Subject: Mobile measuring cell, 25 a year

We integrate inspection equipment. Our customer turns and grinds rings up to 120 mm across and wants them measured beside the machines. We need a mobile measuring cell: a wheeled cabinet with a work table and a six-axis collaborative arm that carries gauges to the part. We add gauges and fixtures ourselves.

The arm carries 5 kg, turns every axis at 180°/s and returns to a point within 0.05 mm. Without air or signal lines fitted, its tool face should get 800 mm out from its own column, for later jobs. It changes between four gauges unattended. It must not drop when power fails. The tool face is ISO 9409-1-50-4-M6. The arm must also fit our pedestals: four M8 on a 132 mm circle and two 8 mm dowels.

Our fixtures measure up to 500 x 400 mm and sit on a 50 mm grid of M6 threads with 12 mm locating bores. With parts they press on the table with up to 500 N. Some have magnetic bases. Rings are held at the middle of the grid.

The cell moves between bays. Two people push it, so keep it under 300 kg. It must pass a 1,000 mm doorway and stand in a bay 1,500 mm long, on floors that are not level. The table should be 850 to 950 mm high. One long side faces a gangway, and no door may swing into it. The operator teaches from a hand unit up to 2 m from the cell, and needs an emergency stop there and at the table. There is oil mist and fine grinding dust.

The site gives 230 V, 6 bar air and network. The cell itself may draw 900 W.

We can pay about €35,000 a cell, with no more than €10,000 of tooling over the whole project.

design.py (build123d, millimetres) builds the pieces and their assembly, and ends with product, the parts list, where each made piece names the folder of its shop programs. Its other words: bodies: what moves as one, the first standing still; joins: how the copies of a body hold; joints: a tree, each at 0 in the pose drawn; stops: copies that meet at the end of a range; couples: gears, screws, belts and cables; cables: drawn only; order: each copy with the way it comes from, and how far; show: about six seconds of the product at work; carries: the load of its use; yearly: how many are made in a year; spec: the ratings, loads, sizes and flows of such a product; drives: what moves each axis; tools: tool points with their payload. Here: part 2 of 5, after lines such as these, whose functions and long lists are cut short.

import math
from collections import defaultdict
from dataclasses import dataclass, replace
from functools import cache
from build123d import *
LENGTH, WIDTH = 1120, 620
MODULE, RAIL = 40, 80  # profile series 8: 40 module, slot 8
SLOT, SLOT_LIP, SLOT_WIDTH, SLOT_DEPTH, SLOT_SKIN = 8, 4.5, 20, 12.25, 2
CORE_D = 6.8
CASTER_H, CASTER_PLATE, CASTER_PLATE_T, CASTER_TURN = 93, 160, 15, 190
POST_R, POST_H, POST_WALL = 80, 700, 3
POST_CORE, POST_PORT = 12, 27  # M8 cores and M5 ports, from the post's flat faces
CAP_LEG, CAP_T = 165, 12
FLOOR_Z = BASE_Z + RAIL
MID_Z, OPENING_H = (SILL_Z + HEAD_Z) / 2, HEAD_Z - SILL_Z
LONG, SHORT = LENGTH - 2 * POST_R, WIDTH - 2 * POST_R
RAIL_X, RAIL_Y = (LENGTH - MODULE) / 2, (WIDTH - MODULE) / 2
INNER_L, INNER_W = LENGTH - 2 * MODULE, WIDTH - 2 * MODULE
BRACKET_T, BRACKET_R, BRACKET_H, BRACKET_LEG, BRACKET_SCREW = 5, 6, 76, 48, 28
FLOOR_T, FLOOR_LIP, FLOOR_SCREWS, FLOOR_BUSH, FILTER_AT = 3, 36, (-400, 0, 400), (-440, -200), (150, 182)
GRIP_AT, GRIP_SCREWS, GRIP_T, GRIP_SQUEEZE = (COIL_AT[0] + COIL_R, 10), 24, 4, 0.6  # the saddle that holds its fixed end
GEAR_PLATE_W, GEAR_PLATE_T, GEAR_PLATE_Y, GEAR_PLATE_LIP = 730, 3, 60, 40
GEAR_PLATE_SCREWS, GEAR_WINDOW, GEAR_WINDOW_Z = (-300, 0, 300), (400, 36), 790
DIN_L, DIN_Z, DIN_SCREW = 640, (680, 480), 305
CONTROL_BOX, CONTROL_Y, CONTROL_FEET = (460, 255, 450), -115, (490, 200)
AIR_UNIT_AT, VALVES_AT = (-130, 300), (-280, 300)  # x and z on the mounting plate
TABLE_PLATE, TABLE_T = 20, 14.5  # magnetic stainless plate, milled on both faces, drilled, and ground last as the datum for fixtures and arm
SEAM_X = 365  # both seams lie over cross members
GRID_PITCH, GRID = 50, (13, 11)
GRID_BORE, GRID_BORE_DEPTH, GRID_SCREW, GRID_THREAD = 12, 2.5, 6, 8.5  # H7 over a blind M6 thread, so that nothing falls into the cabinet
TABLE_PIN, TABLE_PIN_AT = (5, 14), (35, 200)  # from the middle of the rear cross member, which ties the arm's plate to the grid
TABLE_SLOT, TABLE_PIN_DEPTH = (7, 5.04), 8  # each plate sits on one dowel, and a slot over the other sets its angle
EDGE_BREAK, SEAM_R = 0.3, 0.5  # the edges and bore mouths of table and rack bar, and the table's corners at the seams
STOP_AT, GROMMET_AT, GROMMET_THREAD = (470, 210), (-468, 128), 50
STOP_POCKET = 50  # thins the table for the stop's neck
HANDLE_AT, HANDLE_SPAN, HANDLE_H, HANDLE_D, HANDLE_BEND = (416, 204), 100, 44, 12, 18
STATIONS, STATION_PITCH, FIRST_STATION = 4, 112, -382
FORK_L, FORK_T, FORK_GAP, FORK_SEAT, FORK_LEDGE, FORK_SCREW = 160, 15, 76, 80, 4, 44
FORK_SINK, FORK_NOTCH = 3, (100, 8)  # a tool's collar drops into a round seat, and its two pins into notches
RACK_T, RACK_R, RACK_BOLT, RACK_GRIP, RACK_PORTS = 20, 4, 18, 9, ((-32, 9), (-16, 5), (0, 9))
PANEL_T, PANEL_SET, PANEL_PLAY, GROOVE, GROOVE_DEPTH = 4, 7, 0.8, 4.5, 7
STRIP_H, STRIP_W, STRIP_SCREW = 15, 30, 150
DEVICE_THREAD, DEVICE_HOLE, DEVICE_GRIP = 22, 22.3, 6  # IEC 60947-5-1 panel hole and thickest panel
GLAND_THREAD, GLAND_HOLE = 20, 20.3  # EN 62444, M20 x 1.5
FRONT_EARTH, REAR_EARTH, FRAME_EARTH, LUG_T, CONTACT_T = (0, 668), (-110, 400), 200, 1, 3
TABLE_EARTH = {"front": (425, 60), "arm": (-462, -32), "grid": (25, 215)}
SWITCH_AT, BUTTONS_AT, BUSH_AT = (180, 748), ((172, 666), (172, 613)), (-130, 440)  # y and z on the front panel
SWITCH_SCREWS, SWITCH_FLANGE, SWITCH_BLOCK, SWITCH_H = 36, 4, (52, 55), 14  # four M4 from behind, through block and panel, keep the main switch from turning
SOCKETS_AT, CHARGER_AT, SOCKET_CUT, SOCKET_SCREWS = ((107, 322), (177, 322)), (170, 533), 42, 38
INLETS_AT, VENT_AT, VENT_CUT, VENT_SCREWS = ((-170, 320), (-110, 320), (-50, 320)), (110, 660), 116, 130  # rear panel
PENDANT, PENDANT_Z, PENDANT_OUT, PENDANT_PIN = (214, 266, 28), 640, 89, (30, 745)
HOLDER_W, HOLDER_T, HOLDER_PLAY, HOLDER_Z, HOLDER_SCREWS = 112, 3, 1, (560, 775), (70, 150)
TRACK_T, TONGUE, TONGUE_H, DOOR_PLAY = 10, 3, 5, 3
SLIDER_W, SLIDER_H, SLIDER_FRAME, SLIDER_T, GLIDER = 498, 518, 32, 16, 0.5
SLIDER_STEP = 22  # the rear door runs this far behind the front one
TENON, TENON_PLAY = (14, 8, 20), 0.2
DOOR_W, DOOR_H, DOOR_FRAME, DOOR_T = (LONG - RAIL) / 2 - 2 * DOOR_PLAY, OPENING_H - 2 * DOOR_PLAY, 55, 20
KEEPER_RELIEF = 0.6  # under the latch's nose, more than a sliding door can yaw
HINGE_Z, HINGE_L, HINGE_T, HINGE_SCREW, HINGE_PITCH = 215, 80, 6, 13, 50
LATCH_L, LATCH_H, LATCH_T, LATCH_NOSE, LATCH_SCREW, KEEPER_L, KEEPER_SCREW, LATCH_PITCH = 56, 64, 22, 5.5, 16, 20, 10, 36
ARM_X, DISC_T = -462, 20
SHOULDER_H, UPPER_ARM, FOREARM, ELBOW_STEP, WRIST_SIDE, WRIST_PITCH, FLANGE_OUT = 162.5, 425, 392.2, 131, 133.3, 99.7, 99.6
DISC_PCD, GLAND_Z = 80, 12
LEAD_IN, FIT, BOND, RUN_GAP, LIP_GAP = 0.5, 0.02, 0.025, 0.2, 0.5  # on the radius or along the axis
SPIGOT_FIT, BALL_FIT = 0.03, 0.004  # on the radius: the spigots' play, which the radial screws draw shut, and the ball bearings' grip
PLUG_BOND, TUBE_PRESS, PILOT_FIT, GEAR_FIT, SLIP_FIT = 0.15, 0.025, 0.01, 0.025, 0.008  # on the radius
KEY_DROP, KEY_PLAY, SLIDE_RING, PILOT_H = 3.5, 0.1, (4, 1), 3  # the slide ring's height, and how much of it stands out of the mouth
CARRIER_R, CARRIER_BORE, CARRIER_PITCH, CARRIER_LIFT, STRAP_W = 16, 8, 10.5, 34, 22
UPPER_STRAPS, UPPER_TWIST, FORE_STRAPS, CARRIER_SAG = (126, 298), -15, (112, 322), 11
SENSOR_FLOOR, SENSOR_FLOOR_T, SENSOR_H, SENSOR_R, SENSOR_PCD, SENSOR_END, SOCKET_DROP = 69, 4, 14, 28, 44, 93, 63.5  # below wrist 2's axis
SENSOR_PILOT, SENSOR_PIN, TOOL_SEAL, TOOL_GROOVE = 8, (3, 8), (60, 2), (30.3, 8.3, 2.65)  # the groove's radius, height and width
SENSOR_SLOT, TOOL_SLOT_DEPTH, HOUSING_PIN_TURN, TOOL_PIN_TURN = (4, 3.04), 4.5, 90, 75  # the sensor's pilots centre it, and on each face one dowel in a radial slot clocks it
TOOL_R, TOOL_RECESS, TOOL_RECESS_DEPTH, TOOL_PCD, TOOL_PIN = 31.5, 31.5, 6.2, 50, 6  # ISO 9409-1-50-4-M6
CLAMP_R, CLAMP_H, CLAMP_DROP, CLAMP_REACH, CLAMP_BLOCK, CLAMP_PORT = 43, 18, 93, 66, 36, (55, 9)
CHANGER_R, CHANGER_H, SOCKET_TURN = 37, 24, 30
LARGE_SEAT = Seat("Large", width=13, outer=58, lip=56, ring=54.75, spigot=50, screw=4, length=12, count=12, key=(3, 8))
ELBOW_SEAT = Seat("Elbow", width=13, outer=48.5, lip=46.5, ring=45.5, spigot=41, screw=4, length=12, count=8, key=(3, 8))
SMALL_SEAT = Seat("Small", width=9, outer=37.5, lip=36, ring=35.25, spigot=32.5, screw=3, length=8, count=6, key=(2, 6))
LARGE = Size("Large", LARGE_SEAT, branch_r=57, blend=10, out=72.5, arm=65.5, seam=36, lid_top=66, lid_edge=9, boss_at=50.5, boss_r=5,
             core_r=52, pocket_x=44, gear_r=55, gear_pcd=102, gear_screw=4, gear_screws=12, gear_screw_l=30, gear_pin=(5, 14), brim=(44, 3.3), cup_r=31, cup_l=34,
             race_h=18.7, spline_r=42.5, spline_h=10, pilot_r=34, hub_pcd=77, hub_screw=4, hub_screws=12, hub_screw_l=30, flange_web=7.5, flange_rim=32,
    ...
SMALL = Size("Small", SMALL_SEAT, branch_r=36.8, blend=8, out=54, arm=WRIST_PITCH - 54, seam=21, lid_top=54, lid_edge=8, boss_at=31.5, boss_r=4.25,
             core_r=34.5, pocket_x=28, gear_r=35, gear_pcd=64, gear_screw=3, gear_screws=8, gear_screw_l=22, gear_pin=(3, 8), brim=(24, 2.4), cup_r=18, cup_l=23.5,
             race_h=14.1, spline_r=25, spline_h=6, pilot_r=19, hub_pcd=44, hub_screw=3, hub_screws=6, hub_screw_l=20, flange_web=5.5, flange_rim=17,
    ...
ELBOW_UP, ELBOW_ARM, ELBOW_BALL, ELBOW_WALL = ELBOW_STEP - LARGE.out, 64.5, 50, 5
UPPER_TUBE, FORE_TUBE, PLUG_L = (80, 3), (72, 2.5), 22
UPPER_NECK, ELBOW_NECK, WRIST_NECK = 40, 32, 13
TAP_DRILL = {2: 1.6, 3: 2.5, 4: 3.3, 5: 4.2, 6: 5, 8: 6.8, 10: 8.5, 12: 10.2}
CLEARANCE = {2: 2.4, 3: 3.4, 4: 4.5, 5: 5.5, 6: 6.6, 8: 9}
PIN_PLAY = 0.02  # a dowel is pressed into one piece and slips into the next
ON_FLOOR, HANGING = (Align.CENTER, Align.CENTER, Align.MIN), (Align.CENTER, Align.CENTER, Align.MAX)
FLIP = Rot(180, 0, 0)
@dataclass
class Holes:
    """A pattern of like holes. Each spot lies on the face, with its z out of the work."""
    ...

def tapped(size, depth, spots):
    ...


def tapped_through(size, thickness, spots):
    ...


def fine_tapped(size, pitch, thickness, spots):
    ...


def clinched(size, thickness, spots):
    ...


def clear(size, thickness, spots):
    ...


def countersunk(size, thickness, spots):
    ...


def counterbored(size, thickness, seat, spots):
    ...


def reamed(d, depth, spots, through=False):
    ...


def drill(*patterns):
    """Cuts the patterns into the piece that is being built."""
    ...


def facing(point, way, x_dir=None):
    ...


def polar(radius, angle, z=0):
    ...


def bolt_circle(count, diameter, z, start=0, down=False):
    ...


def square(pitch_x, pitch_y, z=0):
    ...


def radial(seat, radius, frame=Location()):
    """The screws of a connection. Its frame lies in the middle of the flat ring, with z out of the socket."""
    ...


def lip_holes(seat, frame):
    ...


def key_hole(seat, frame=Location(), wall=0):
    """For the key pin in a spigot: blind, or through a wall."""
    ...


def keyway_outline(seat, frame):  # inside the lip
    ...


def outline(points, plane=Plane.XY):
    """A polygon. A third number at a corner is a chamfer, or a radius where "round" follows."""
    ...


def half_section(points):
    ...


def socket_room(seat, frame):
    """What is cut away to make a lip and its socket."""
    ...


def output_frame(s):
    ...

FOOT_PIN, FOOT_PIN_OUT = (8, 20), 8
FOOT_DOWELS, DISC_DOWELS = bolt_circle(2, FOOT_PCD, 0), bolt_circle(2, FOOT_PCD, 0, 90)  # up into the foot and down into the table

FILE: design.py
def end_section(seat, tube, neck):
    """A tube's end piece, in the frame of its connection: spigot, shoulder, cone, and the plug that is bonded into the tube in a jig."""
    spigot, low, shoulder, radius = seat.spigot - SPIGOT_FIT, -seat.width / 2, seat.width / 2 + RUN_GAP, tube[0] / 2
    plug, inner = radius - tube[1] - PLUG_BOND, seat.spigot - 2 * seat.screw
    cone_end = neck - 0.2 * neck
    return half_section([(inner, low, LEAD_IN), (spigot, low, LEAD_IN), (spigot, shoulder), (seat.outer, shoulder), (seat.outer, shoulder + 2), (radius, cone_end, 0.4 * neck, "round"),
                         (radius, neck), (plug, neck), (plug, neck + PLUG_L, LEAD_IN), (plug - 3.5, neck + PLUG_L, LEAD_IN), (plug - 3.5, cone_end + 2), (inner, shoulder + 3)])


def end_holes(seat):
    return [tapped_through(seat.screw, 2 * seat.screw + 0.5, radial(seat, seat.spigot - SPIGOT_FIT)), key_hole(seat, wall=2 * seat.screw + 0.5)]


UPPER_END, ELBOW_END, WRIST_END = (LARGE_SEAT, UPPER_TUBE, UPPER_NECK), (ELBOW_SEAT, FORE_TUBE, ELBOW_NECK), (SMALL_SEAT, FORE_TUBE, WRIST_NECK)


@cache
def make_tube_end(seat, tube, neck):
    with BuildPart() as end:
        revolve(end_section(seat, tube, neck))
        drill(*end_holes(seat))
    return end.part


@cache
def make_link_tube(tube, length):
    with BuildPart() as link:
        with BuildSketch():
            Circle(tube[0] / 2)
            Circle(tube[0] / 2 - tube[1], mode=Mode.SUBTRACT)
        extrude(amount=length)
    return link.part


ELBOW_SOCKET, ELBOW_BRANCH = Pos(0, 0, ELBOW_UP), facing((ELBOW_ARM, 0, 0), (1, 0, 0), (0, 0, 1))


def elbow_section(ball, radius, z, top):
    """A ball that widens into a cone up to the large joint."""
    start = polar(ball, -8)
    with BuildSketch(Plane(origin=(0, 0, 0), x_dir=(-1, 0, 0), z_dir=(0, 1, 0))) as section:
        with BuildLine():
            RadiusArc((0, -ball), (start.X, start.Y), -ball)
            Polyline((start.X, start.Y), (radius, z), (radius, top), (0, top), (0, -ball))
        make_face()
    return section.sketch


@cache
def elbow_skin(stock=0):
    with BuildPart() as skin:
        revolve(elbow_section(ELBOW_BALL, LARGE.r, ELBOW_UP - 7, ELBOW_UP + LARGE_SEAT.width / 2 + stock))
        with BuildSketch(Plane.YZ):
            Circle(ELBOW_SEAT.outer - 0.5)
        extrude(amount=ELBOW_ARM + ELBOW_SEAT.width / 2 + stock)
    return skin.part


@cache
def elbow_room(past=20):
    with BuildPart() as room:
        revolve(elbow_section(ELBOW_BALL - ELBOW_WALL, LARGE_SEAT.spigot - 2, 12, ELBOW_UP + LARGE_SEAT.width / 2 + past))
        with BuildSketch(Plane.YZ):
            Circle(ELBOW_SEAT.spigot - 2)
        extrude(amount=ELBOW_ARM + ELBOW_SEAT.width / 2 + past)
    return room.part


def elbow_holes():
    return [lip_holes(LARGE_SEAT, ELBOW_SOCKET), lip_holes(ELBOW_SEAT, ELBOW_BRANCH)]


@cache
def make_elbow():
    with BuildPart() as elbow:
        add(elbow_skin())
        add(elbow_room(), mode=Mode.SUBTRACT)
        add(socket_room(LARGE_SEAT, ELBOW_SOCKET), mode=Mode.SUBTRACT)
        add(socket_room(ELBOW_SEAT, ELBOW_BRANCH), mode=Mode.SUBTRACT)
        drill(*elbow_holes())
    return elbow.part


TOOL_SOCKET = Rot(0, 0, SOCKET_TURN) * facing((SMALL.r, 0, -SOCKET_DROP), (1, 0, 0))


def sensor_housing_section():
    seat = SMALL_SEAT
    floor, end, under = -SMALL.out - seat.width / 2, -SMALL.out + seat.width / 2 - LIP_GAP, -SENSOR_FLOOR - SENSOR_FLOOR_T
    return half_section([(TOOL_R + 0.5, -SENSOR_END, LEAD_IN), (seat.outer, -SENSOR_END, 1), (seat.outer, floor), (seat.lip, floor), (seat.lip, end), (seat.spigot, end, LEAD_IN),
                         (seat.spigot, floor), (seat.spigot - 2, floor), (seat.spigot - 2, -SENSOR_FLOOR), (SENSOR_PILOT, -SENSOR_FLOOR), (SENSOR_PILOT, under, 0.3),
                         (TOOL_R + 0.5, under)])


def sensor_housing_holes():
    return [clear(3, SENSOR_FLOOR_T, bolt_circle(4, SENSOR_PCD, -SENSOR_FLOOR, 45)), lip_holes(SMALL_SEAT, output_frame(SMALL)), fine_tapped(8, 1, 8.5, [TOOL_SOCKET])]


def sensor_slot(turn, z):
    with BuildSketch(Plane.XY.offset(z)) as slot:
        with PolarLocations(SENSOR_PCD / 2, 1, turn):
            SlotOverall(*SENSOR_SLOT)
    return slot.sketch


@cache
def make_sensor_housing():
    with BuildPart() as housing:
        revolve(sensor_housing_section())
        extrude(keyway_outline(SMALL_SEAT, output_frame(SMALL)), amount=SMALL_SEAT.width, mode=Mode.SUBTRACT)
        extrude(sensor_slot(HOUSING_PIN_TURN, -SENSOR_FLOOR), amount=-SENSOR_FLOOR_T, mode=Mode.SUBTRACT)
        drill(*sensor_housing_holes())
    return housing.part


TOOL_T = FLANGE_OUT - SENSOR_FLOOR - SENSOR_FLOOR_T - SENSOR_H
TOOL_SCREWS = bolt_circle(4, SENSOR_PCD, 0, 20, down=True)
SENSOR_DOWELS = bolt_circle(1, SENSOR_PCD, SENSOR_H, HOUSING_PIN_TURN) + bolt_circle(1, SENSOR_PCD, 0, TOOL_PIN_TURN, down=True)


def tool_flange_section():
    return half_section([(TOOL_RECESS / 2, 0, LEAD_IN), (TOOL_R, 0, LEAD_IN), (TOOL_R, TOOL_T, LEAD_IN), (SENSOR_PILOT, TOOL_T, 0.3), (SENSOR_PILOT, TOOL_RECESS_DEPTH),
                         (TOOL_RECESS / 2, TOOL_RECESS_DEPTH)])


def tool_flange_holes():
    return [counterbored(3, TOOL_T, TOOL_T - 7, TOOL_SCREWS), tapped_through(6, TOOL_T, bolt_circle(4, TOOL_PCD, 0, 45, down=True)),
            reamed(TOOL_PIN, TOOL_T, bolt_circle(1, TOOL_PCD, 0, 0, down=True), True)]


@cache
def make_tool_flange():
    with BuildPart() as flange:
        revolve(tool_flange_section())
        with BuildSketch(Plane.XY.offset(TOOL_GROOVE[1])):  # for the O-ring that closes the gap round the force sensor
            Circle(TOOL_R + 1)
            Circle(TOOL_GROOVE[0], mode=Mode.SUBTRACT)
        extrude(amount=TOOL_GROOVE[2], mode=Mode.SUBTRACT)
        extrude(sensor_slot(TOOL_PIN_TURN, TOOL_T), amount=-TOOL_SLOT_DEPTH, mode=Mode.SUBTRACT)
        drill(*tool_flange_holes())
    return flange.part


@cache
def make_tool_seal():
    with BuildPart() as seal:
        Torus(sum(TOOL_SEAL) / 2, TOOL_SEAL[1] / 2)
    return seal.part


@cache
def make_force_sensor():  # a pilot and a dowel hole on each face
    pilot, top = SENSOR_PILOT - PILOT_FIT, SENSOR_H + PILOT_H
    with BuildPart() as sensor:
        revolve(half_section([(4, -PILOT_H), (pilot, -PILOT_H, LEAD_IN), (pilot, 0), (SENSOR_R, 0, LEAD_IN), (SENSOR_R, SENSOR_H, LEAD_IN), (pilot, SENSOR_H),
                              (pilot, top, LEAD_IN), (4, top, LEAD_IN)]))
        drill(Holes(bolt_circle(4, SENSOR_PCD, SENSOR_H, 45) + TOOL_SCREWS, 3, 6.5), reamed(SENSOR_PIN[0], SENSOR_PIN[1] / 2, SENSOR_DOWELS))
    return sensor.part


@cache
def make_tool_socket():  # IEC 61076-2-104, M8 x 1, eight pins; socket and plug are one straight body
    with BuildPart() as socket:
        Cylinder(4, 7, align=HANGING)
        Cylinder(5.5, 20, align=ON_FLOOR)
        chamfer(socket.edges().sort_by(Axis.Z)[-1], 1.5)
    return socket.part


CLAMP_EAR, CLAMP_SLIT = (52, 20), 2


def clamp_outline():
    with BuildSketch() as clamp:
        Circle(CLAMP_R)
        with Locations((CLAMP_REACH / 2, 0)):
            RectangleRounded(CLAMP_REACH, CLAMP_BLOCK, 4)
        with Locations((0, CLAMP_EAR[0] / 2)):
            RectangleRounded(CLAMP_EAR[1], CLAMP_EAR[0], 2)
        fillet([v for v in clamp.vertices() if abs(Vector(v).length - CLAMP_R) < 0.01], 4.5)
    return clamp.sketch


def clamp_holes():
    line = (CLAMP_R + CLAMP_EAR[0]) / 2 - 0.5
    return [tapped_through(8, CLAMP_H, [Pos(CLAMP_PORT[0], y * CLAMP_PORT[1], CLAMP_H) for y in (-1, 1)]),
            tapped_through(4, CLAMP_EAR[1] / 2, [facing((-CLAMP_EAR[1] / 2, line, CLAMP_H / 2), (-1, 0, 0))]),
            clear(4, CLAMP_EAR[1] / 2, [facing((CLAMP_EAR[1] / 2, line, CLAMP_H / 2), (1, 0, 0))])]


@cache
def make_clamp_ring():
    with BuildPart() as clamp:
        extrude(clamp_outline(), amount=CLAMP_H)
        Hole(SMALL.r)
        Box(CLAMP_SLIT, 2 * CLAMP_R, CLAMP_H, align=(Align.CENTER, Align.MIN, Align.MIN), mode=Mode.SUBTRACT)
        drill(*clamp_holes())
    return clamp.part


@cache
def make_air_fitting():  # the elbows at both ends are drawn round
    with BuildPart() as fitting:
        revolve(half_section([(2, -6), (4, -6, LEAD_IN), (4, CLAMP_H), (6.5, CLAMP_H), (6.5, CLAMP_H + 9, 1.5), (2, CLAMP_H + 9)]))
    return fitting.part


def changer_screws():
    return counterbored(6, CHANGER_H, CHANGER_H - 8, bolt_circle(4, TOOL_PCD, -CHANGER_H, 45, down=True))


@cache
def make_changer():  # the arm's half; its lock and the slot for the tools are left out
    with BuildPart() as changer:
        revolve(half_section([(0, -CHANGER_H + 8), (17, -CHANGER_H + 8), (17, -CHANGER_H), (CHANGER_R, -CHANGER_H, 1), (CHANGER_R, -2, 1), (TOOL_R, -2), (TOOL_R, 0),
                              (TOOL_RECESS / 2 - FIT, 0), (TOOL_RECESS / 2 - FIT, 4, LEAD_IN), (0, 4)]))
        with Locations((CHANGER_R + 14, 0, -CHANGER_H)):
            Box(36, CLAMP_BLOCK, CHANGER_H - 5, align=ON_FLOOR)  # air and signal module
        heads = [facing((CHANGER_R + x, y * (CLAMP_BLOCK / 2 + 2), (5 - CHANGER_H) / 2 - 5), (0, y, 0)) for x in (6, 25) for y in (-1, 1)]
        with Locations(*heads):
            Cylinder(4.5, 3, align=HANGING)  # its plugs, each with a socket for the key
        drill(Holes(heads, 4, 2))
        with Locations((TOOL_PCD / 2, 0, 0)):
            Cylinder(TOOL_PIN / 2 - FIT / 2, 5, align=ON_FLOOR)
        with Locations((0, 0, -CHANGER_H / 2 - 2)):
            with PolarLocations(CHANGER_R, 4, 90, 240):
                Box(5, 16, 12, mode=Mode.SUBTRACT)
        side = lambda turn, y, z: Rot(0, 0, turn) * facing((CHANGER_R, y, z), (1, 0, 0))
        drill(Holes([side(90 + 60 * k, y, -CHANGER_H / 2 - 2) for k in range(4) for y in (-4, 4)], 3, 5),  # threads for further modules, and air ports
              Holes([side(120 + 60 * k, 0, -7) for k in range(4)], 4, 4))
        drill(changer_screws())
    return changer.part


@cache
def make_strap_holder(tube):
    radius = tube[0] / 2
    with BuildPart() as holder:
        with BuildSketch():
            Circle(radius + 2.5)
            with Locations((radius + 6, 0)):
                Rectangle(26, 22)
            with Locations((radius + 11, 0)):
                RectangleRounded(5, 38, 2)
            with Locations((radius + CARRIER_LIFT, 0)):
                RectangleRounded(2 * CARRIER_R + 8, 2 * CARRIER_R + 8, 12)
            with PolarLocations(radius + 2, 1, 60):
                RectangleRounded(10, 24, 2)  # buckle
            Circle(radius, mode=Mode.SUBTRACT)
            with Locations((radius + CARRIER_LIFT, 0)):
                Circle(CARRIER_R, mode=Mode.SUBTRACT)
        extrude(amount=STRAP_W / 2, both=True)
        with PolarLocations(radius + 7, 1, 60):
            with GridLocations(0, 12, 1, 2):
                Box(5, 5, STRAP_W - 6, mode=Mode.SUBTRACT)  # the buckle's two windows, either side of its bar
    return holder.part


def carrier_points(tube, straps, twist, sag, overhang):
    """Along its link's Z: straight through each holder, and bent between them."""
    lift, straight = tube[0] / 2 + CARRIER_LIFT, STRAP_W / 2 + 6
    return [polar(lift, 0, straps[0] - overhang[0]), polar(lift, 0, straps[0] + straight), polar(lift - sag, twist / 2, sum(straps) / 2),
            polar(lift, twist, straps[1] - straight), polar(lift, twist, straps[1] + overhang[1])]


UPPER_CARRIER = (UPPER_TUBE, UPPER_STRAPS, UPPER_TWIST, 0, (32, 14))
FORE_CARRIER = (FORE_TUBE, FORE_STRAPS, 0, CARRIER_SAG, (14, 60))


@cache
def make_carrier(*run):
    points = carrier_points(*run)
    with BuildLine() as line:
        Line(*points[:2])
        Spline(*points[1:4], tangents=[(0, 0, 1), (0, 0, 1)])
        Line(*points[3:])
    path = line.wire()
    ribs = int(path.length / CARRIER_PITCH)
    with BuildPart() as carrier:
        with BuildSketch(Plane(points[0])):
            Circle(CARRIER_R - 3.5)
        sweep(path=path)
        with Locations(*[facing(path @ ((k + 0.5) / ribs), path % ((k + 0.5) / ribs)) for k in range(ribs)]):
            Cylinder(CARRIER_R, 0.65 * CARRIER_PITCH)
        with BuildSketch(Plane(points[0])):
            Circle(CARRIER_BORE)
        sweep(path=path, mode=Mode.SUBTRACT)
    return carrier.part


# ---------------------------------------------------------------- profiles and frame
def slot_outline(closed):
    """A T-slot below the line y = 0. A closed one keeps a skin over its mouth."""
    half, wide, top = SLOT / 2, SLOT_WIDTH / 2, -SLOT_SKIN if closed else 1
    side = [(half, top), (half, -SLOT_LIP), (wide, -SLOT_LIP), (wide, -SLOT_LIP - 2), (half, -SLOT_DEPTH)]
    return outline(side + [(-x, y) for x, y in reversed(side)])


def void_outline():
    quarter = [(17.5, 7.5), (12.5, 7.5), (7.5, 12.25)]
    half = quarter + [(-x, y) for x, y in reversed(quarter)]
    return outline(half + [(-x, -y) for x, y in half])


@cache
def profile(across, closed=()):
    """A section 80 high and one or two modules across."""
    columns = [(k - (across - 1) / 2) * MODULE for k in range(across)]
    with BuildSketch() as section:
        RectangleRounded(across * MODULE, RAIL, 1.5)
        with GridLocations(MODULE, MODULE, across, 2):
            Circle(CORE_D / 2, mode=Mode.SUBTRACT)
        for x in columns:
            add(Pos(x, RAIL / 2) * slot_outline("top" in closed and x > 0), mode=Mode.SUBTRACT)
            add(Pos(x, -RAIL / 2) * Rot(0, 0, 180) * slot_outline(False), mode=Mode.SUBTRACT)
            add(Pos(x, 0) * void_outline(), mode=Mode.SUBTRACT)
        for y in (-MODULE / 2, MODULE / 2):
            add(Pos(across * MODULE / 2, y) * Rot(0, 0, -90) * slot_outline("face" in closed), mode=Mode.SUBTRACT)
            add(Pos(-across * MODULE / 2, y) * Rot(0, 0, 90) * slot_outline(False), mode=Mode.SUBTRACT)
            if across == 2:
                add(Pos(0, y) * Rot(0, 0, 90) * void_outline(), mode=Mode.SUBTRACT)
        if across == 2:
            Rectangle(26, 26, mode=Mode.SUBTRACT)
    return section.sketch


def slotted_profile():
    return profile(1)


def smooth_profile():
    return profile(1, ("face",))


def base_profile():
    return profile(2, ("face", "top"))


def cut_length(section, length, *patterns):
    with BuildPart() as length_of:
        extrude(section, amount=length / 2, both=True)
        drill(*patterns)
    return length_of.part


def base_rail_holes(length):
    return [clear(8, RAIL, [facing((-MODULE / 2, RAIL / 2, end * (length / 2 - MODULE + POST_CORE)), (0, 1, 0)) for end in (-1, 1)])]


@cache
def make_base_rail(length):
    return cut_length(base_profile(), length, *base_rail_holes(length))


@cache
def make_top_rail(length):
    return cut_length(slotted_profile(), length)


def cross_member_holes():
    return [reamed(TABLE_PIN[0], TABLE_PIN[1] / 2, [facing((MODULE / 2, i * TABLE_PIN_AT[0], j * TABLE_PIN_AT[1]), (1, 0, 0)) for i in (-1, 1) for j in (-1, 1)])]


@cache
def make_cross_member():
    return cut_length(slotted_profile(), INNER_W, *cross_member_holes())


@cache
def make_sill(length):
    return cut_length(smooth_profile(), length)


def mullion_holes():
    across = RAIL / 2 + DOOR_PLAY - KEEPER_SCREW
    return [tapped(4, 7.1, [facing((MODULE / 2, i * across, j * LATCH_PITCH / 2), (1, 0, 0)) for i in (-1, 1) for j in (-1, 1)])]


@cache
def make_mullion():
    return cut_length(smooth_profile(), OPENING_H, *mullion_holes())


def corner_outline(leg):
    return outline([(MODULE, MODULE, MODULE - 0.01, "round"), (MODULE - leg, MODULE, 1.5, "round"), (MODULE - leg, MODULE - leg, 1.5, "round"), (MODULE, MODULE - leg, 1.5, "round")])


def base_corner_profile():
    with BuildSketch() as section:
        add(corner_outline(RAIL))
        with GridLocations(MODULE, MODULE, 2, 2):
            Circle(CORE_D / 2, mode=Mode.SUBTRACT)
        RectangleRounded(22, 22, 3, mode=Mode.SUBTRACT)
        with PolarLocations(25, 4):
            RectangleRounded(20, 22, 3, mode=Mode.SUBTRACT)
    return section.sketch


def base_corner_holes():
    diagonal = MODULE * math.sqrt(2)
    return [tapped(8, 18, bolt_circle(2, diagonal, RAIL / 2, 135) + bolt_circle(2, diagonal, -RAIL / 2, 45, down=True))]


@cache
def make_base_corner():
    return cut_length(base_corner_profile(), RAIL, *base_corner_holes())


def mirrored_pair(u, v):
    return [(u, v), (v, u)]


PLATE_POST_BOLTS = mirrored_pair(POST_CORE - POST_R, -MODULE / 2)
PLATE_RAIL_BOLTS = mirrored_pair(MODULE - CASTER_PLATE + MODULE / 2, MODULE / 2)
PLATE_CORNER_BOLTS = [(k * MODULE / 2, k * MODULE / 2) for k in (-1, 1)]
BOLT_SEAT, PLATE_SEAT = 8.5, 10


def caster_plate_holes():
    return [counterbored(8, CASTER_PLATE_T, PLATE_SEAT, [Pos(u, v) * FLIP for u, v in PLATE_POST_BOLTS + PLATE_RAIL_BOLTS + PLATE_CORNER_BOLTS]),
            tapped_through(12, CASTER_PLATE_T, [FLIP])]


@cache
def make_caster_plate():
    with BuildPart() as plate:
        extrude(corner_outline(CASTER_PLATE), amount=CASTER_PLATE_T)
        drill(*caster_plate_holes())
    return plate.part


def cap_outline():
    end = MODULE - CAP_LEG
    return outline([(MODULE, MODULE, MODULE - 0.01, "round"), (end, MODULE, 6, "round"), (end, 1, 6, "round"), (1, 1, POST_R + 1, "round"), (1, end, 6, "round"), (MODULE, end, 6, "round")])


def cap_holes():
    return [counterbored(8, CAP_T, BOLT_SEAT, bolt_circle(2, MODULE * math.sqrt(2), CAP_T, 135))]


@cache
def make_corner_cap():
    with BuildPart() as cap:
        extrude(cap_outline(), amount=CAP_T)
        drill(*cap_holes())
    return cap.part


POST_LINE = POST_R - MODULE / 2


@cache
def post_profile():
    """A quarter round with a slot in its inner face. The inside is"""
    with BuildSketch() as section:
        Circle(POST_R)
        add(outline([(0, MODULE), (MODULE, 0), (POST_R + 1, 0), (POST_R + 1, POST_R + 1), (0, POST_R + 1)]), mode=Mode.INTERSECT)
        add(Pos(MODULE / 2, MODULE / 2) * Rot(0, 0, 135) * slot_outline(False), mode=Mode.SUBTRACT)
        with Locations(*mirrored_pair(POST_CORE, POST_LINE)):
            Circle(CORE_D / 2, mode=Mode.SUBTRACT)
        with Locations(*mirrored_pair(POST_PORT, POST_LINE)):
            Circle(TAP_DRILL[5] / 2, mode=Mode.SUBTRACT)
        side = [(28, 36), (15, 36), (11, 33.5), (POST_WALL, 41.5), (POST_WALL, 52, 2, "round"), (POST_PORT + 6, 52), (POST_PORT + 6, 69.5, 2, "round")]
        add(outline(side + [(54.5, 54.5, 70, "round")] + [(v, u, *rest) for u, v, *rest in reversed(side)]), mode=Mode.SUBTRACT)
    return section.sketch


def post_face(offset):
    """How far the post's round face lies behind the cabinet's side, so far past its edge."""
    return POST_R - math.sqrt(POST_R ** 2 - offset ** 2)


def post_holes(hinged):
    ends = [(POST_H / 2, Location()), (-POST_H / 2, FLIP)]
    cores = [Pos(u, v, z) * way for u, v in mirrored_pair(POST_CORE, POST_LINE) for z, way in ends]
    ports = [Pos(POST_PORT, POST_LINE, z) * way for z, way in ends]
    heights = [i * HINGE_Z + j * HINGE_PITCH / 2 for i in (-1, 1) for j in (-1, 1)] if hinged else [-LATCH_PITCH / 2, LATCH_PITCH / 2]
    offset = (HINGE_SCREW - DOOR_PLAY / 2) if hinged else (KEEPER_SCREW - DOOR_PLAY)
    return [tapped(8, 18, cores), tapped(5, 14, ports), tapped(4, 9, [facing((offset, POST_R - post_face(offset), z), (0, 1, 0)) for z in heights])]


@cache
def make_post(hinged):
    return cut_length(post_profile(), POST_H, *post_holes(hinged))


def bracket_spots(lift):
    """The screws of a corner bracket, two into each rail and two into the post, in the corner's frame."""
    along, middle = -POST_R - BRACKET_SCREW, -POST_LINE - lift / math.sqrt(2)
    row = [facing((along, -MODULE - lift, 0), (0, -1, 0), (1, 0, 0)), facing((middle, middle, 0), (-1, -1, 0), (0, 0, 1)), facing((-MODULE - lift, along, 0), (-1, 0, 0), (0, 1, 0))]
    return [Pos(0, 0, level * MODULE / 2) * spot for spot in row for level in (-1, 1)]

@cache
def make_corner_bracket():
    shift, end = BRACKET_T * math.tan(math.radians(22.5)), -POST_R - BRACKET_LEG
    outer = [(end, -MODULE), (-POST_R, -MODULE, BRACKET_R + BRACKET_T, "round")]
    inner = [(-POST_R - shift, -MODULE - BRACKET_T, BRACKET_R, "round"), (end, -MODULE - BRACKET_T)]
    swap = lambda points: [(v, u, *rest) for u, v, *rest in reversed(points)]
    with BuildPart() as bracket:
        extrude(outline(outer + swap(outer) + swap(inner) + inner), amount=BRACKET_H / 2, both=True)
        drill(clear(8, BRACKET_T, bracket_spots(BRACKET_T)))
    return bracket.part


def joining_plate_outline():
    with BuildSketch() as plate:
        RectangleRounded(RAIL, RAIL, 5)
        with GridLocations(MODULE, MODULE, 2, 2):
            Circle(CLEARANCE[8] / 2, mode=Mode.SUBTRACT)
    return plate.sketch


@cache
def make_joining_plate():
    with BuildPart() as plate:
        extrude(joining_plate_outline(), amount=BRACKET_T)
    return plate.part


def channel_section(width, lip, thickness, plane):
    """A sheet with both edges folded down, at an inside radius of one thickness."""
    half, inner = width / 2, width / 2 - thickness
    return outline([(-half, -lip), (-inner, -lip), (-inner, -thickness, thickness, "round"), (inner, -thickness, thickness, "round"), (inner, -lip),
                    (half, -lip), (half, 0, 2 * thickness, "round"), (-half, 0, 2 * thickness, "round")], plane)


def floor_bolts():
    return [facing((x, side * (INNER_W / 2 - FLOOR_T), -MODULE / 2), (0, -side, 0), (1, 0, 0)) for x in FLOOR_SCREWS for side in (-1, 1)]


def floor_holes():
    feet = [Pos(0, CONTROL_Y) * spot for spot in square(*CONTROL_FEET)]
    return [clinched(6, FLOOR_T, feet + [Pos(x, GEAR_PLATE_Y + GEAR_PLATE_LIP / 2 + 2) for x in GEAR_PLATE_SCREWS]),
            tapped_through(4, FLOOR_T, [Pos(*FILTER_AT) * spot for spot in square(VENT_SCREWS, VENT_SCREWS)]),
            tapped_through(4, FLOOR_T, [Pos(*GRIP_AT) * spot for spot in grip_spots(0)])]


def grip_spots(z):
    return [Pos(side * GRIP_SCREWS / 2, 0, z) for side in (-1, 1)]


@cache
def make_floor():
    with BuildPart() as floor:
        extrude(channel_section(INNER_W, FLOOR_LIP, FLOOR_T, Plane.YZ), amount=INNER_L / 2 - 1, both=True)
        drill(clear(8, FLOOR_T, floor_bolts()), Holes([Pos(*FLOOR_BUSH)], GLAND_HOLE, FLOOR_T), Holes([Pos(*FILTER_AT)], VENT_CUT, FLOOR_T), *floor_holes())
    return floor.part


GEAR_PLATE_H = POST_H - MODULE
GEAR_PLATE_MID = FLOOR_Z + GEAR_PLATE_H / 2
GEAR_FACE = GEAR_PLATE_Y + GEAR_PLATE_T


def on_gear_plate(x, z):
    """On the mounting plate's face, in its own frame: x along the cell, y down, z out toward the hinged doors."""
    return Pos(x, GEAR_PLATE_MID - z, GEAR_PLATE_T)


def gear_plate_bolts():
    edge, out = GEAR_PLATE_H / 2 - GEAR_PLATE_T, GEAR_PLATE_LIP / 2 + 2
    return [clear(6, GEAR_PLATE_T, [facing((x, edge, out), (0, -1, 0), (1, 0, 0)) for x in GEAR_PLATE_SCREWS]),
            clear(8, GEAR_PLATE_T, [facing((side * (SEAM_X - MODULE / 2), -edge, out), (0, 1, 0), (0, 0, 1)) for side in (-1, 1)])]


def gear_plate_holes():
    rails = [on_gear_plate(side * DIN_SCREW, z) for z in DIN_Z for side in (-1, 1)]
    units = [on_gear_plate(x + side * 45, z) for x, z in (AIR_UNIT_AT, VALVES_AT) for side in (-1, 1)]
    return [clinched(5, GEAR_PLATE_T, rails + units + [on_gear_plate(*EARTH_AT)])]


EARTH_AT, LUG_L = (300, 400), 16


@cache
def make_mounting_plate():
    with BuildPart() as plate:
        extrude(channel_section(GEAR_PLATE_H, GEAR_PLATE_LIP, GEAR_PLATE_T, Plane(origin=(0, 0, 0), x_dir=(0, 1, 0), z_dir=(-1, 0, 0))), amount=GEAR_PLATE_W / 2, both=True)
        with BuildSketch():
            with Locations((0, GEAR_PLATE_MID - GEAR_WINDOW_Z)):
                SlotOverall(*GEAR_WINDOW)
        extrude(amount=GEAR_PLATE_T, mode=Mode.SUBTRACT)
        drill(*gear_plate_bolts(), *gear_plate_holes())
    return plate.part


# ---------------------------------------------------------------- table and rack
def table_screws(part):
    """Each screw of a table plate: x, y, and the way that the slot under it runs (None over a post)."""
    across, along, inner = (0, 1, 0), (1, 0, 0), (-RAIL_Y / 2, 0, RAIL_Y / 2)
    if part == "grid":
        x = SEAM_X - MODULE / 2
        return [(k * x / 2, side * RAIL_Y, along) for k in range(-2, 3) for side in (-1, 1)] + [(side * x, y, across) for side in (-1, 1) for y in inner]
    x, end = SEAM_X + MODULE / 2, 1 if part == "front" else -1
    return ([(end * u, y, across) for u in (x, RAIL_X) for y in inner] + [(end * x, side * RAIL_Y, along) for side in (-1, 1)]
            + [(end * (LONG / 2 + POST_PORT), side * RAIL_Y, None) for side in (-1, 1)])


def table_outline(part):
    half, seam = WIDTH / 2, SEAM_X + 0.25
    with BuildSketch() as plate:
        if part == "grid":
            RectangleRounded(2 * SEAM_X - 0.5, WIDTH, SEAM_R)
        else:
            end = 1 if part == "front" else -1
            add(outline([(end * seam, -half, SEAM_R, "round"), (end * LENGTH / 2, -half, POST_R, "round"), (end * LENGTH / 2, half, POST_R, "round"), (end * seam, half, SEAM_R, "round")]))
            with Locations(STOP_AT if part == "front" else GROMMET_AT):
                Circle((DEVICE_HOLE if part == "front" else GROMMET_THREAD + 0.5) / 2, mode=Mode.SUBTRACT)
    return plate.sketch


def handle_feet(z):
    return [Pos(HANDLE_AT[0], HANDLE_AT[1] + side * HANDLE_SPAN / 2, z) for side in (-1, 1)]


def table_holes(part):
    screws = countersunk(5, TABLE_T, [Pos(x, y, TABLE_T) for x, y, _ in table_screws(part)])
    if part == "grid":
        grid = [Pos((i - GRID[0] // 2) * GRID_PITCH, (j - GRID[1] // 2) * GRID_PITCH, TABLE_T) for i in range(GRID[0]) for j in range(GRID[1])]
        return [screws, replace(tapped(GRID_SCREW, GRID_THREAD, grid), bore=GRID_BORE, bore_depth=GRID_BORE_DEPTH, sink=GRID_BORE + 2 * EDGE_BREAK)]
    if part == "front":
        return [screws, clear(6, TABLE_T, handle_feet(TABLE_T))]
    arm = Pos(ARM_X, 0, TABLE_T)
    return [screws, tapped_through(8, TABLE_T, [arm * spot for spot in bolt_circle(4, DISC_PCD, 0, 45)]),
            reamed(FOOT_PIN[0] + PIN_PLAY, FOOT_PIN_OUT + 1, [arm * spot for spot in DISC_DOWELS])]


def table_pin(part, side):
    return Pos(-SEAM_X + TABLE_PIN_AT[0] * (1 if part == "grid" else -1), side * TABLE_PIN_AT[1])


def table_underside(part):
    """Blind holes for the earth lug, and for the first dowel of the rear cross member."""
    earth, pin = tapped(5, 8.5, [Pos(*TABLE_EARTH[part]) * FLIP]), reamed(TABLE_PIN[0] + PIN_PLAY, TABLE_PIN_DEPTH, [table_pin(part, -1) * FLIP])
    return [earth] if part == "front" else [earth, pin]


def table_slot(part):
    """For the second dowel. It points at the first, so that their distance may stray."""
    with BuildSketch() as slot:
        with Locations(table_pin(part, 1)):
            SlotOverall(*TABLE_SLOT, rotation=90)
    return slot.sketch


@cache
def make_table(part):
    with BuildPart() as table:
        extrude(table_outline(part), amount=TABLE_T, dir=(0, 0, 1))
        chamfer([edge for face in table.faces().filter_by(Axis.Z) for edge in face.outer_wire().edges()], EDGE_BREAK)
        drill(*table_holes(part), *table_underside(part))
        if part == "front":
            with Locations(STOP_AT):
                Cylinder(STOP_POCKET / 2, TABLE_T - DEVICE_GRIP, align=ON_FLOOR, mode=Mode.SUBTRACT)
        else:
            extrude(table_slot(part), amount=TABLE_PIN_DEPTH, mode=Mode.SUBTRACT)
    return table.part


def handle_holes():
    return [tapped(6, 12, [Pos(0, side * HANDLE_SPAN / 2) * FLIP for side in (-1, 1)])]


@cache
def make_handle():
    with BuildPart() as handle:
        with BuildLine(Plane.YZ):
            FilletPolyline((-HANDLE_SPAN / 2, 0), (-HANDLE_SPAN / 2, HANDLE_H), (HANDLE_SPAN / 2, HANDLE_H), (HANDLE_SPAN / 2, 0), radius=HANDLE_BEND)
        with BuildSketch():
            with Locations((0, -HANDLE_SPAN / 2)):
                Circle(HANDLE_D / 2)
        sweep()
        drill(*handle_holes())
    return handle.part


RACK_L = STATIONS * STATION_PITCH
STATION_X = [(k - (STATIONS - 1) / 2) * STATION_PITCH for k in range(STATIONS)]


def rack_holes():
    """The bar lies along X, with its face toward -Y."""
    front = lambda offset: [facing((x + offset, -RACK_T / 2, 0), (0, -1, 0), (1, 0, 0)) for x in STATION_X]
    across = [counterbored(8, RACK_T, RACK_T - RACK_GRIP, front(RACK_BOLT)), *[Holes(front(offset), d, RACK_T) for offset, d in RACK_PORTS]]
    return [*[replace(holes, sink=(holes.bore or holes.d) + 2 * EDGE_BREAK) for holes in across],
            tapped(5, 12, [Pos(x + side * FORK_SCREW, 0, MODULE / 2) for x in STATION_X for side in (-1, 1)])]


def rack_outline():
    with BuildSketch() as bar:
        Rectangle(RACK_L, RACK_T)
        fillet(bar.vertices().group_by(Axis.Y)[0], RACK_R)
    return bar.sketch


@cache
def make_rack_bar():
    with BuildPart() as bar:
        extrude(rack_outline(), amount=MODULE / 2, both=True)
        chamfer(bar.faces().filter_by(Axis.Z).edges(), EDGE_BREAK)
        drill(*rack_holes())
    return bar.part


def fork_mouth(width):
    with BuildSketch() as mouth:
        with Locations((0, -(FORK_SEAT + FORK_L) / 2)):
            SlotCenterToCenter(FORK_L - FORK_SEAT, width, rotation=90)
    return mouth.sketch


def fork_seat():
    with BuildSketch() as seat:
        with Locations((0, -FORK_SEAT)):
            Circle(FORK_GAP / 2 + FORK_LEDGE)
    return seat.sketch


def fork_notches():
    with BuildSketch() as notches:
        with Locations((0, -FORK_SEAT)):
            SlotOverall(*FORK_NOTCH)
    return notches.sketch


def fork_outline():
    half, gap = STATION_PITCH / 2 - 0.2, FORK_GAP / 2
    side = [(half, 0, 2, "round"), (half, -FORK_L, 3, "round"), (gap + 7, -FORK_L), (gap, -FORK_L + 18)]
    with BuildSketch() as fork:
        add(outline([(-x, y, *rest) for x, y, *rest in side] + side[::-1]))
        add(fork_mouth(FORK_GAP), mode=Mode.SUBTRACT)
    return fork.sketch


def fork_holes():
    return [counterbored(5, FORK_T, 5.5, [Pos(side * FORK_SCREW, -RACK_T / 2, FORK_T) for side in (-1, 1)])]


@cache
def make_fork():
    with BuildPart() as fork:
        extrude(fork_outline(), amount=FORK_T, dir=(0, 0, 1))
        extrude(Pos(0, 0, FORK_T) * fork_mouth(FORK_GAP + 2 * FORK_LEDGE), amount=-FORK_LEDGE, mode=Mode.SUBTRACT)  # the tool's collar comes in over this ledge
        for pocket in (fork_seat(), fork_notches()):
            extrude(Pos(0, 0, FORK_T) * pocket, amount=-FORK_LEDGE - FORK_SINK, mode=Mode.SUBTRACT)
        drill(*fork_holes())
    return fork.part


# ---------------------------------------------------------------- panels and doors
def strip_profile():
    """X points out of the cabinet from the rail's slot, Y into the opening."""
    face, groove = MODULE / 2, MODULE / 2 - PANEL_SET + (GROOVE - PANEL_T) / 2
    return outline([(face - STRIP_W, 0), (face, 0), (face, STRIP_H), (groove, STRIP_H), (groove, STRIP_H - GROOVE_DEPTH), (groove - GROOVE, STRIP_H - GROOVE_DEPTH),
                    (groove - GROOVE, STRIP_H), (6, STRIP_H), (6, 6), (face - STRIP_W, 6)])


def strip_holes():
    return [clear(5, 6, [facing((0, 6, end * STRIP_SCREW), (0, 1, 0), (0, 0, 1)) for end in (-1, 1)])]


@cache
def make_level_strip():
    return cut_length(strip_profile(), SHORT, *strip_holes())


@cache
def make_upright_strip():
    return cut_length(strip_profile(), OPENING_H - 2 * STRIP_H)


def on_panel(y, z, lift=0):
    """In a panel's own frame: x to the right as seen from outside, y up, z out."""
    return Pos(y, z - MID_Z, lift)


def panel_outline(front):
    edge = 2 * (STRIP_H - GROOVE_DEPTH) + PANEL_PLAY
    with BuildSketch() as panel:
        RectangleRounded(SHORT - edge, OPENING_H - edge, 2)
        if front:
            with Locations(*[on_panel(*at) for at in (SWITCH_AT, *BUTTONS_AT)]):
                Circle(DEVICE_HOLE / 2, mode=Mode.SUBTRACT)
        with Locations(*[on_panel(*at) for at in ((BUSH_AT,) if front else INLETS_AT)]):
            Circle(GLAND_HOLE / 2, mode=Mode.SUBTRACT)
        with Locations(*[on_panel(*at) for at in ((CHARGER_AT, *SOCKETS_AT) if front else (VENT_AT,))]):
            Circle((SOCKET_CUT if front else VENT_CUT) / 2, mode=Mode.SUBTRACT)
    return panel.sketch


def panel_holes(front):
    stud = countersunk(5, PANEL_T, [on_panel(*(FRONT_EARTH if front else REAR_EARTH))])
    if not front:
        return [stud, tapped_through(4, PANEL_T, [on_panel(*VENT_AT) * spot for spot in square(VENT_SCREWS, VENT_SCREWS)])]
    return [stud, tapped_through(3, PANEL_T, [on_panel(*at) * spot for at in (CHARGER_AT, *SOCKETS_AT) for spot in square(SOCKET_SCREWS, SOCKET_SCREWS)]),
            tapped_through(4, PANEL_T, [on_panel(0, sum(HOLDER_Z) / 2) * spot for spot in square(*HOLDER_SCREWS)]),
            clear(4, PANEL_T, [on_panel(*SWITCH_AT) * spot for spot in square(SWITCH_SCREWS, SWITCH_SCREWS)])]


@cache
def make_end_panel(front):
    with BuildPart() as panel:
        extrude(panel_outline(front), amount=-PANEL_T)
        drill(*panel_holes(front))
    return panel.part


HOLDER_H = HOLDER_Z[1] - HOLDER_Z[0]
PIN_R, HOLDER_SPUR, SPUR_H = 6, PENDANT_OUT - PENDANT[2] + 12, 12


def holder_cheek():
    """Out from the panel along X and up along Y: a hook for the pendant's pin, and a spur that its back stands on."""
    top, (pin_x, pin_z) = HOLDER_H / 2, PENDANT_PIN
    pin_y = pin_z - sum(HOLDER_Z) / 2
    with BuildSketch() as cheek:
        add(outline([(0, -top), (HOLDER_SPUR, -top), (HOLDER_SPUR, -top + SPUR_H), (18, -top + SPUR_H, 5, "round"), (18, pin_y - 45, 5, "round"),
                     (pin_x + 18, pin_y - 12, 5, "round"), (pin_x + 18, top - 8, 3, "round"), (pin_x, top - 8), (pin_x - 8, top), (0, top)]))
        with Locations((pin_x, pin_y + 20 + 0.5)):
            SlotCenterToCenter(40, 2 * PIN_R + 1, rotation=90, mode=Mode.SUBTRACT)
    return cheek.sketch


@cache
def make_pendant_holder():
    with BuildPart() as holder:
        extrude(channel_section(HOLDER_W, HOLDER_SPUR, HOLDER_T, Plane(origin=(0, 0, 0), x_dir=(1, 0, 0), z_dir=(0, 1, 0))), amount=HOLDER_H / 2, both=True)
        extrude(Plane.ZY * holder_cheek(), amount=HOLDER_W, both=True, mode=Mode.INTERSECT)
        drill(clear(4, HOLDER_T, square(*HOLDER_SCREWS, HOLDER_T)))
    return holder.part


SLIDER_Y = (SLIDER_T / 2 - WIDTH / 2, SLIDER_T / 2 - WIDTH / 2 + SLIDER_STEP)
TRACK_SCREWS = (-400, 0, 400)


def track_profile():
    tongues = [y + RAIL_Y for y in SLIDER_Y]
    top = [p for y in tongues[::-1] for p in ((y + TONGUE / 2, TRACK_T), (y + TONGUE / 2, TRACK_T + TONGUE_H), (y - TONGUE / 2, TRACK_T + TONGUE_H), (y - TONGUE / 2, TRACK_T))]
    return outline([(-MODULE / 2, 0), (MODULE / 2, 0), (MODULE / 2, TRACK_T), *top, (-MODULE / 2, TRACK_T)])


def track_holes():
    return [countersunk(5, TRACK_T, [facing((0, TRACK_T, z), (0, 1, 0), (0, 0, 1)) for z in TRACK_SCREWS])]


@cache
def make_track():
    return cut_length(track_profile(), LONG, *track_holes())


def slider_profile():
    """X runs from the door's edge inward: guide groove, hollow, panel groove."""
    with BuildSketch() as section:
        Rectangle(SLIDER_FRAME, SLIDER_T, align=(Align.MIN, Align.CENTER))
        Rectangle(2 * (TONGUE_H + 1), TONGUE + 0.6, mode=Mode.SUBTRACT)
        with Locations((SLIDER_FRAME / 2, 0)):
            Rectangle(*TENON[:2], mode=Mode.SUBTRACT)
        with Locations((SLIDER_FRAME, 0)):
            Rectangle(2 * GROOVE_DEPTH, GROOVE, mode=Mode.SUBTRACT)
    return section.sketch


def latch_holes(face, wall):
    return tapped_through(4, wall, [facing((LATCH_SCREW, face, side * LATCH_PITCH / 2), (0, 1, 0)) for side in (-1, 1)])


def slider_stile_holes():
    return [latch_holes(SLIDER_T / 2, (SLIDER_T - TENON[1]) / 2)]


@cache
def make_slider_stile(latched):
    return cut_length(slider_profile(), SLIDER_H - 2 * SLIDER_FRAME, *(slider_stile_holes() if latched else []))


@cache
def make_slider_rail():
    return cut_length(slider_profile(), SLIDER_W - 2 * SLIDER_FRAME)


@cache
def make_door_corner():  # its underside is the glider that the door runs on
    half = SLIDER_FRAME / 2
    with BuildPart() as corner:
        with Locations((half, 0, -GLIDER)):
            Box(SLIDER_FRAME, SLIDER_T, SLIDER_FRAME + GLIDER, align=ON_FLOOR)
        with Locations((half, 0, SLIDER_FRAME)):
            Box(TENON[0] - TENON_PLAY, TENON[1] - TENON_PLAY, TENON[2], align=ON_FLOOR)
        with Locations((SLIDER_FRAME + TENON[2] / 2, 0, half)):
            Box(TENON[2], TENON[1] - TENON_PLAY, TENON[0] - TENON_PLAY)
        with Locations((half, 0, 0)):
            Box(SLIDER_FRAME, TONGUE + 0.6, 2 * (TONGUE_H + 1), mode=Mode.SUBTRACT)
        with Locations((SLIDER_FRAME, 0, SLIDER_FRAME)):
            Box(2 * GROOVE_DEPTH - 0.1, GROOVE, 2 * GROOVE_DEPTH - 0.1, mode=Mode.SUBTRACT)
    return corner.part


def door_panel_outline(width, height, frame):
    with BuildSketch() as panel:
        RectangleRounded(width - 2 * (frame - GROOVE_DEPTH) - PANEL_PLAY, height - 2 * (frame - GROOVE_DEPTH) - PANEL_PLAY, 2)
    return panel.sketch


SLIDER_PANEL, DOOR_PANEL = (SLIDER_W, SLIDER_H, SLIDER_FRAME), (DOOR_W, DOOR_H, DOOR_FRAME)


@cache
def make_door_panel(*door):
    with BuildPart() as panel:
        extrude(door_panel_outline(*door), amount=PANEL_T / 2, both=True)
    return panel.part


def door_profile():
    with BuildSketch() as section:
        Rectangle(DOOR_FRAME, DOOR_T, align=(Align.MIN, Align.CENTER))
        with Locations((DOOR_FRAME / 2, 0)):
            Circle(TAP_DRILL[5] / 2, mode=Mode.SUBTRACT)
        with Locations((13, 0)):
            RectangleRounded(18, DOOR_T - 8, 1, mode=Mode.SUBTRACT)
        with Locations((39, 0)):
            RectangleRounded(12, DOOR_T - 8, 1, mode=Mode.SUBTRACT)
        with Locations((MODULE, DOOR_T / 2)):  # the seam between frame and panel bead
            Rectangle(1.2, 1.6, mode=Mode.SUBTRACT)
        with Locations((DOOR_FRAME, 0)):
            Rectangle(2 * GROOVE_DEPTH, GROOVE, mode=Mode.SUBTRACT)
    return section.sketch


def door_stile_holes(hinged):
    corners = countersunk(5, DOOR_FRAME, [facing((0, 0, end * (DOOR_H - DOOR_FRAME) / 2), (-1, 0, 0)) for end in (-1, 1)])
    hinges = [facing((HINGE_SCREW - DOOR_PLAY / 2, DOOR_T / 2, i * HINGE_Z + j * HINGE_PITCH / 2), (0, 1, 0)) for i in (-1, 1) for j in (-1, 1)]
    return [corners, tapped_through(4, 4, hinges) if hinged else latch_holes(DOOR_T / 2, 4)]


@cache
def make_door_stile(hinged):
    return cut_length(door_profile(), DOOR_H, *door_stile_holes(hinged))


DOOR_RAIL_L = DOOR_W - 2 * DOOR_FRAME


def door_rail_holes():
    return [tapped(5, 19, [Pos(DOOR_FRAME / 2, 0, DOOR_RAIL_L / 2), Pos(DOOR_FRAME / 2, 0, -DOOR_RAIL_L / 2) * FLIP])]


@cache
def make_door_rail():
    return cut_length(door_profile(), DOOR_RAIL_L, *door_rail_holes())


def latch_spots(x, z):
    return [Pos(x, side * LATCH_PITCH / 2, z) for side in (-1, 1)]


def latch_outline(end):
    return outline([(-LATCH_L, -LATCH_H / 2, 10), (end, -LATCH_H / 2, 1.5, "round"), (end, LATCH_H / 2, 1.5, "round"), (-LATCH_L, LATCH_H / 2, 10)])


def spacer_holes():
    return [clear(4, SLIDER_STEP, latch_spots(-LATCH_SCREW, SLIDER_STEP))]


@cache
def make_latch_spacer():
    with BuildPart() as spacer:
        extrude(latch_outline(0), amount=SLIDER_STEP)
        drill(*spacer_holes())
    return spacer.part


# Bought door fittings. Their frame lies on the door's edge and face: x toward the keeper, z out.
@cache
def make_latch():
    with BuildPart() as latch:
        extrude(latch_outline(LATCH_NOSE), amount=LATCH_T)
        Box(LATCH_NOSE, LATCH_H, LATCH_T / 2, align=(Align.MIN, Align.CENTER, Align.MIN), mode=Mode.SUBTRACT)
        with BuildSketch(Plane.XY.offset(LATCH_T)):  # seam round the flap, which straddles the lock
            lock = -LATCH_L + 20
            with Locations((-LATCH_L + 10, 0)):
                RectangleRounded(50, LATCH_H - 8, 3)
            with Locations((lock + 10, 0)):
                SlotCenterToCenter(20, 21, mode=Mode.SUBTRACT)
            offset(amount=-1, mode=Mode.SUBTRACT)
            with Locations((lock, 0)):
                Circle(9)
                Circle(8, mode=Mode.SUBTRACT)
                Rectangle(2, 9)
            with Locations((-4, 0)):
                SlotOverall(11, 2, rotation=90)
        extrude(amount=-1.5, mode=Mode.SUBTRACT)
        drill(counterbored(4, LATCH_T, LATCH_T - 6, latch_spots(-LATCH_SCREW, LATCH_T)))
    return latch.part


def post_room(edge):
    """The round post beside a fitting whose frame lies so far before the post's edge."""
    with BuildPart() as post:
        with Locations((edge, 0, -POST_R)):
            Cylinder(POST_R, 2 * HINGE_L, rotation=(90, 0, 0))
    return post.part


@cache
def make_keeper(on_post):
    with BuildPart() as keeper:
        step = LATCH_T / 2 - KEEPER_RELIEF * on_post
        nose = [(LATCH_NOSE, LATCH_T), (LATCH_NOSE, step), (DOOR_PLAY, step, 1.5) if on_post else (DOOR_PLAY, step)]
        extrude(outline([(DOOR_PLAY, -4 * on_post), (KEEPER_L, -4 * on_post), (KEEPER_L, LATCH_T, 2), *nose], Plane.XZ), amount=LATCH_H / 2, both=True)
        if on_post:
            add(post_room(DOOR_PLAY), mode=Mode.SUBTRACT)
            with BuildSketch(Plane.YZ.offset(KEEPER_L)):
                with Locations((-13, LATCH_T / 2), (13, LATCH_T / 2)):
                    SlotOverall(14, 4)
            extrude(amount=-3, mode=Mode.SUBTRACT)
        drill(counterbored(4, LATCH_T + 4, LATCH_T - 6, latch_spots(KEEPER_SCREW, LATCH_T)))
    return keeper.part


@cache
def make_hinge_leaf(on_post):
    """The hinge's axis lies over the door's gap. The post's leaf has the outer knuckles and the pin."""
    side, knuckle = 1 if on_post else -1, HINGE_L / 2
    with BuildPart() as leaf:
        extrude(outline([(side * DOOR_PLAY / 2, -4 * on_post), (side * (HINGE_SCREW + 7), -4 * on_post), (side * (HINGE_SCREW + 7), HINGE_T), (side * DOOR_PLAY / 2, HINGE_T)], Plane.XZ),
                amount=HINGE_L / 2, both=True)
        if on_post:
            add(post_room(DOOR_PLAY / 2), mode=Mode.SUBTRACT)
        with Locations(Pos(0, 0, HINGE_T) * Rot(90, 0, 0)):
            if on_post:
                Cylinder(HINGE_T - 0.5, HINGE_L)
                Cylinder(HINGE_T, knuckle, mode=Mode.SUBTRACT)
                Cylinder(2.5, knuckle)
            else:
                Cylinder(HINGE_T, HINGE_L, mode=Mode.SUBTRACT)
                Cylinder(HINGE_T - 0.5, knuckle - 0.1)
                with Locations((-HINGE_T + 1, -HINGE_T / 2)):
                    Box(3, HINGE_T, knuckle - 0.1)
                Cylinder(2.53, knuckle, mode=Mode.SUBTRACT)
        drill(countersunk(4, HINGE_T + 4, [Pos(side * HINGE_SCREW, k * HINGE_PITCH / 2, HINGE_T) for k in (-1, 1)]))
    return leaf.part


# ---------------------------------------------------------------- bought: casters
FOOT_SHIFT, WHEEL_AT, WHEEL_R, WHEEL_W = -4, (50, 29), 28, 24


@cache
def make_caster_body():
    with BuildPart() as body:
        with Locations((FOOT_SHIFT, 0, 10)):
            Cylinder(36, 68, align=ON_FLOOR)
        fillet(body.edges().filter_by(GeomType.CIRCLE), 5)
        extrude(outline([(0, 14), (WHEEL_AT[0] + 16, 14, 14, "round"), (WHEEL_AT[0] + 10, 77, 28, "round"), (0, 77)], Plane.XZ), amount=WHEEL_W / 2 + 10, both=True)
        with Locations((0, 0, 76)):
            Cylinder(31, CASTER_H - 76, align=ON_FLOOR)
            Cylinder(6, CASTER_H - 76 + CASTER_PLATE_T - 2, align=ON_FLOOR)
        with Locations((FOOT_SHIFT, 0, 0)):
            Cylinder(28.5, 64, align=ON_FLOOR, mode=Mode.SUBTRACT)
        with Locations((FOOT_SHIFT - 30, 0, 53)):
            Box(50, 80, 22, mode=Mode.SUBTRACT)  # window to the thumbwheel
        with Locations(Pos(WHEEL_AT[0], 0, WHEEL_AT[1]) * Rot(90, 0, 0)):
            Cylinder(WHEEL_R + 2, WHEEL_W + 1, mode=Mode.SUBTRACT)
            Cylinder(4, 80, mode=Mode.SUBTRACT)
    return body.part


@cache
def make_caster_wheel():
    with BuildPart() as wheel:
        revolve(half_section([(4, -WHEEL_W / 2), (WHEEL_R, -WHEEL_W / 2, 4, "round"), (WHEEL_R, WHEEL_W / 2, 4, "round"), (4, WHEEL_W / 2)]))
    return wheel.part


@cache
def make_caster_axle():
    cheek = WHEEL_W / 2 + 10
    with BuildPart() as axle:
        revolve(half_section([(0, -cheek - 4), (8, -cheek - 4, 3, "round"), (8, -cheek), (4, -cheek), (4, cheek), (8, cheek), (8, cheek + 4, 3, "round"), (0, cheek + 4)]))
    return axle.part


@cache
def make_caster_foot():
    with BuildPart() as foot:
        revolve(half_section([(0, 0), (25.5, 0, 3, "round"), (25.5, 38, 4, "round"), (6, 42), (6, 64), (0, 64)]))
    return foot.part


@cache
def make_thumbwheel():
    with BuildPart() as wheel:
        with BuildSketch():
            Circle(28)
            with PolarLocations(30, 8):
                Circle(6, mode=Mode.SUBTRACT)
            Circle(6, mode=Mode.SUBTRACT)
        extrude(amount=10)
    return wheel.part


# ---------------------------------------------------------------- bought: panel devices, with the panel's face at z = 0
def neck(length, bore=0, thread=DEVICE_THREAD):
    return [(bore, -length), (thread / 2, -length, 1), (thread / 2, 0)]


@cache
def make_stop_collar():
    with BuildPart() as collar:
        revolve(half_section(neck(DEVICE_GRIP + 10) + [(27, 0), (27, 2), (17, 13, 4, "round"), (17, 22, 1), (0, 22)]))
    return collar.part


@cache
def make_stop_button():
    with BuildPart() as button:
        revolve(half_section([(0, 0), (15, 0), (15, 17, 4, "round"), (0, 18)]))
    return button.part


@cache
def make_push_button():
    with BuildPart() as button:
        revolve(half_section(neck(PANEL_T + 10) + [(15, 0), (15, 8, 1.5), (11.5, 8), (11.5, 6.5), (0, 6.5)]))
    return button.part


@cache
def make_contact_block():  # screws onto the neck behind the panel
    with BuildPart() as block:
        Box(32, 32, 45, align=HANGING)
        fillet(block.edges().filter_by(Axis.Z), 4)
        Hole(DEVICE_THREAD / 2, 13)
    return block.part


def switch_spots(z):
    return [spot * FLIP for spot in square(SWITCH_SCREWS, SWITCH_SCREWS, z)]
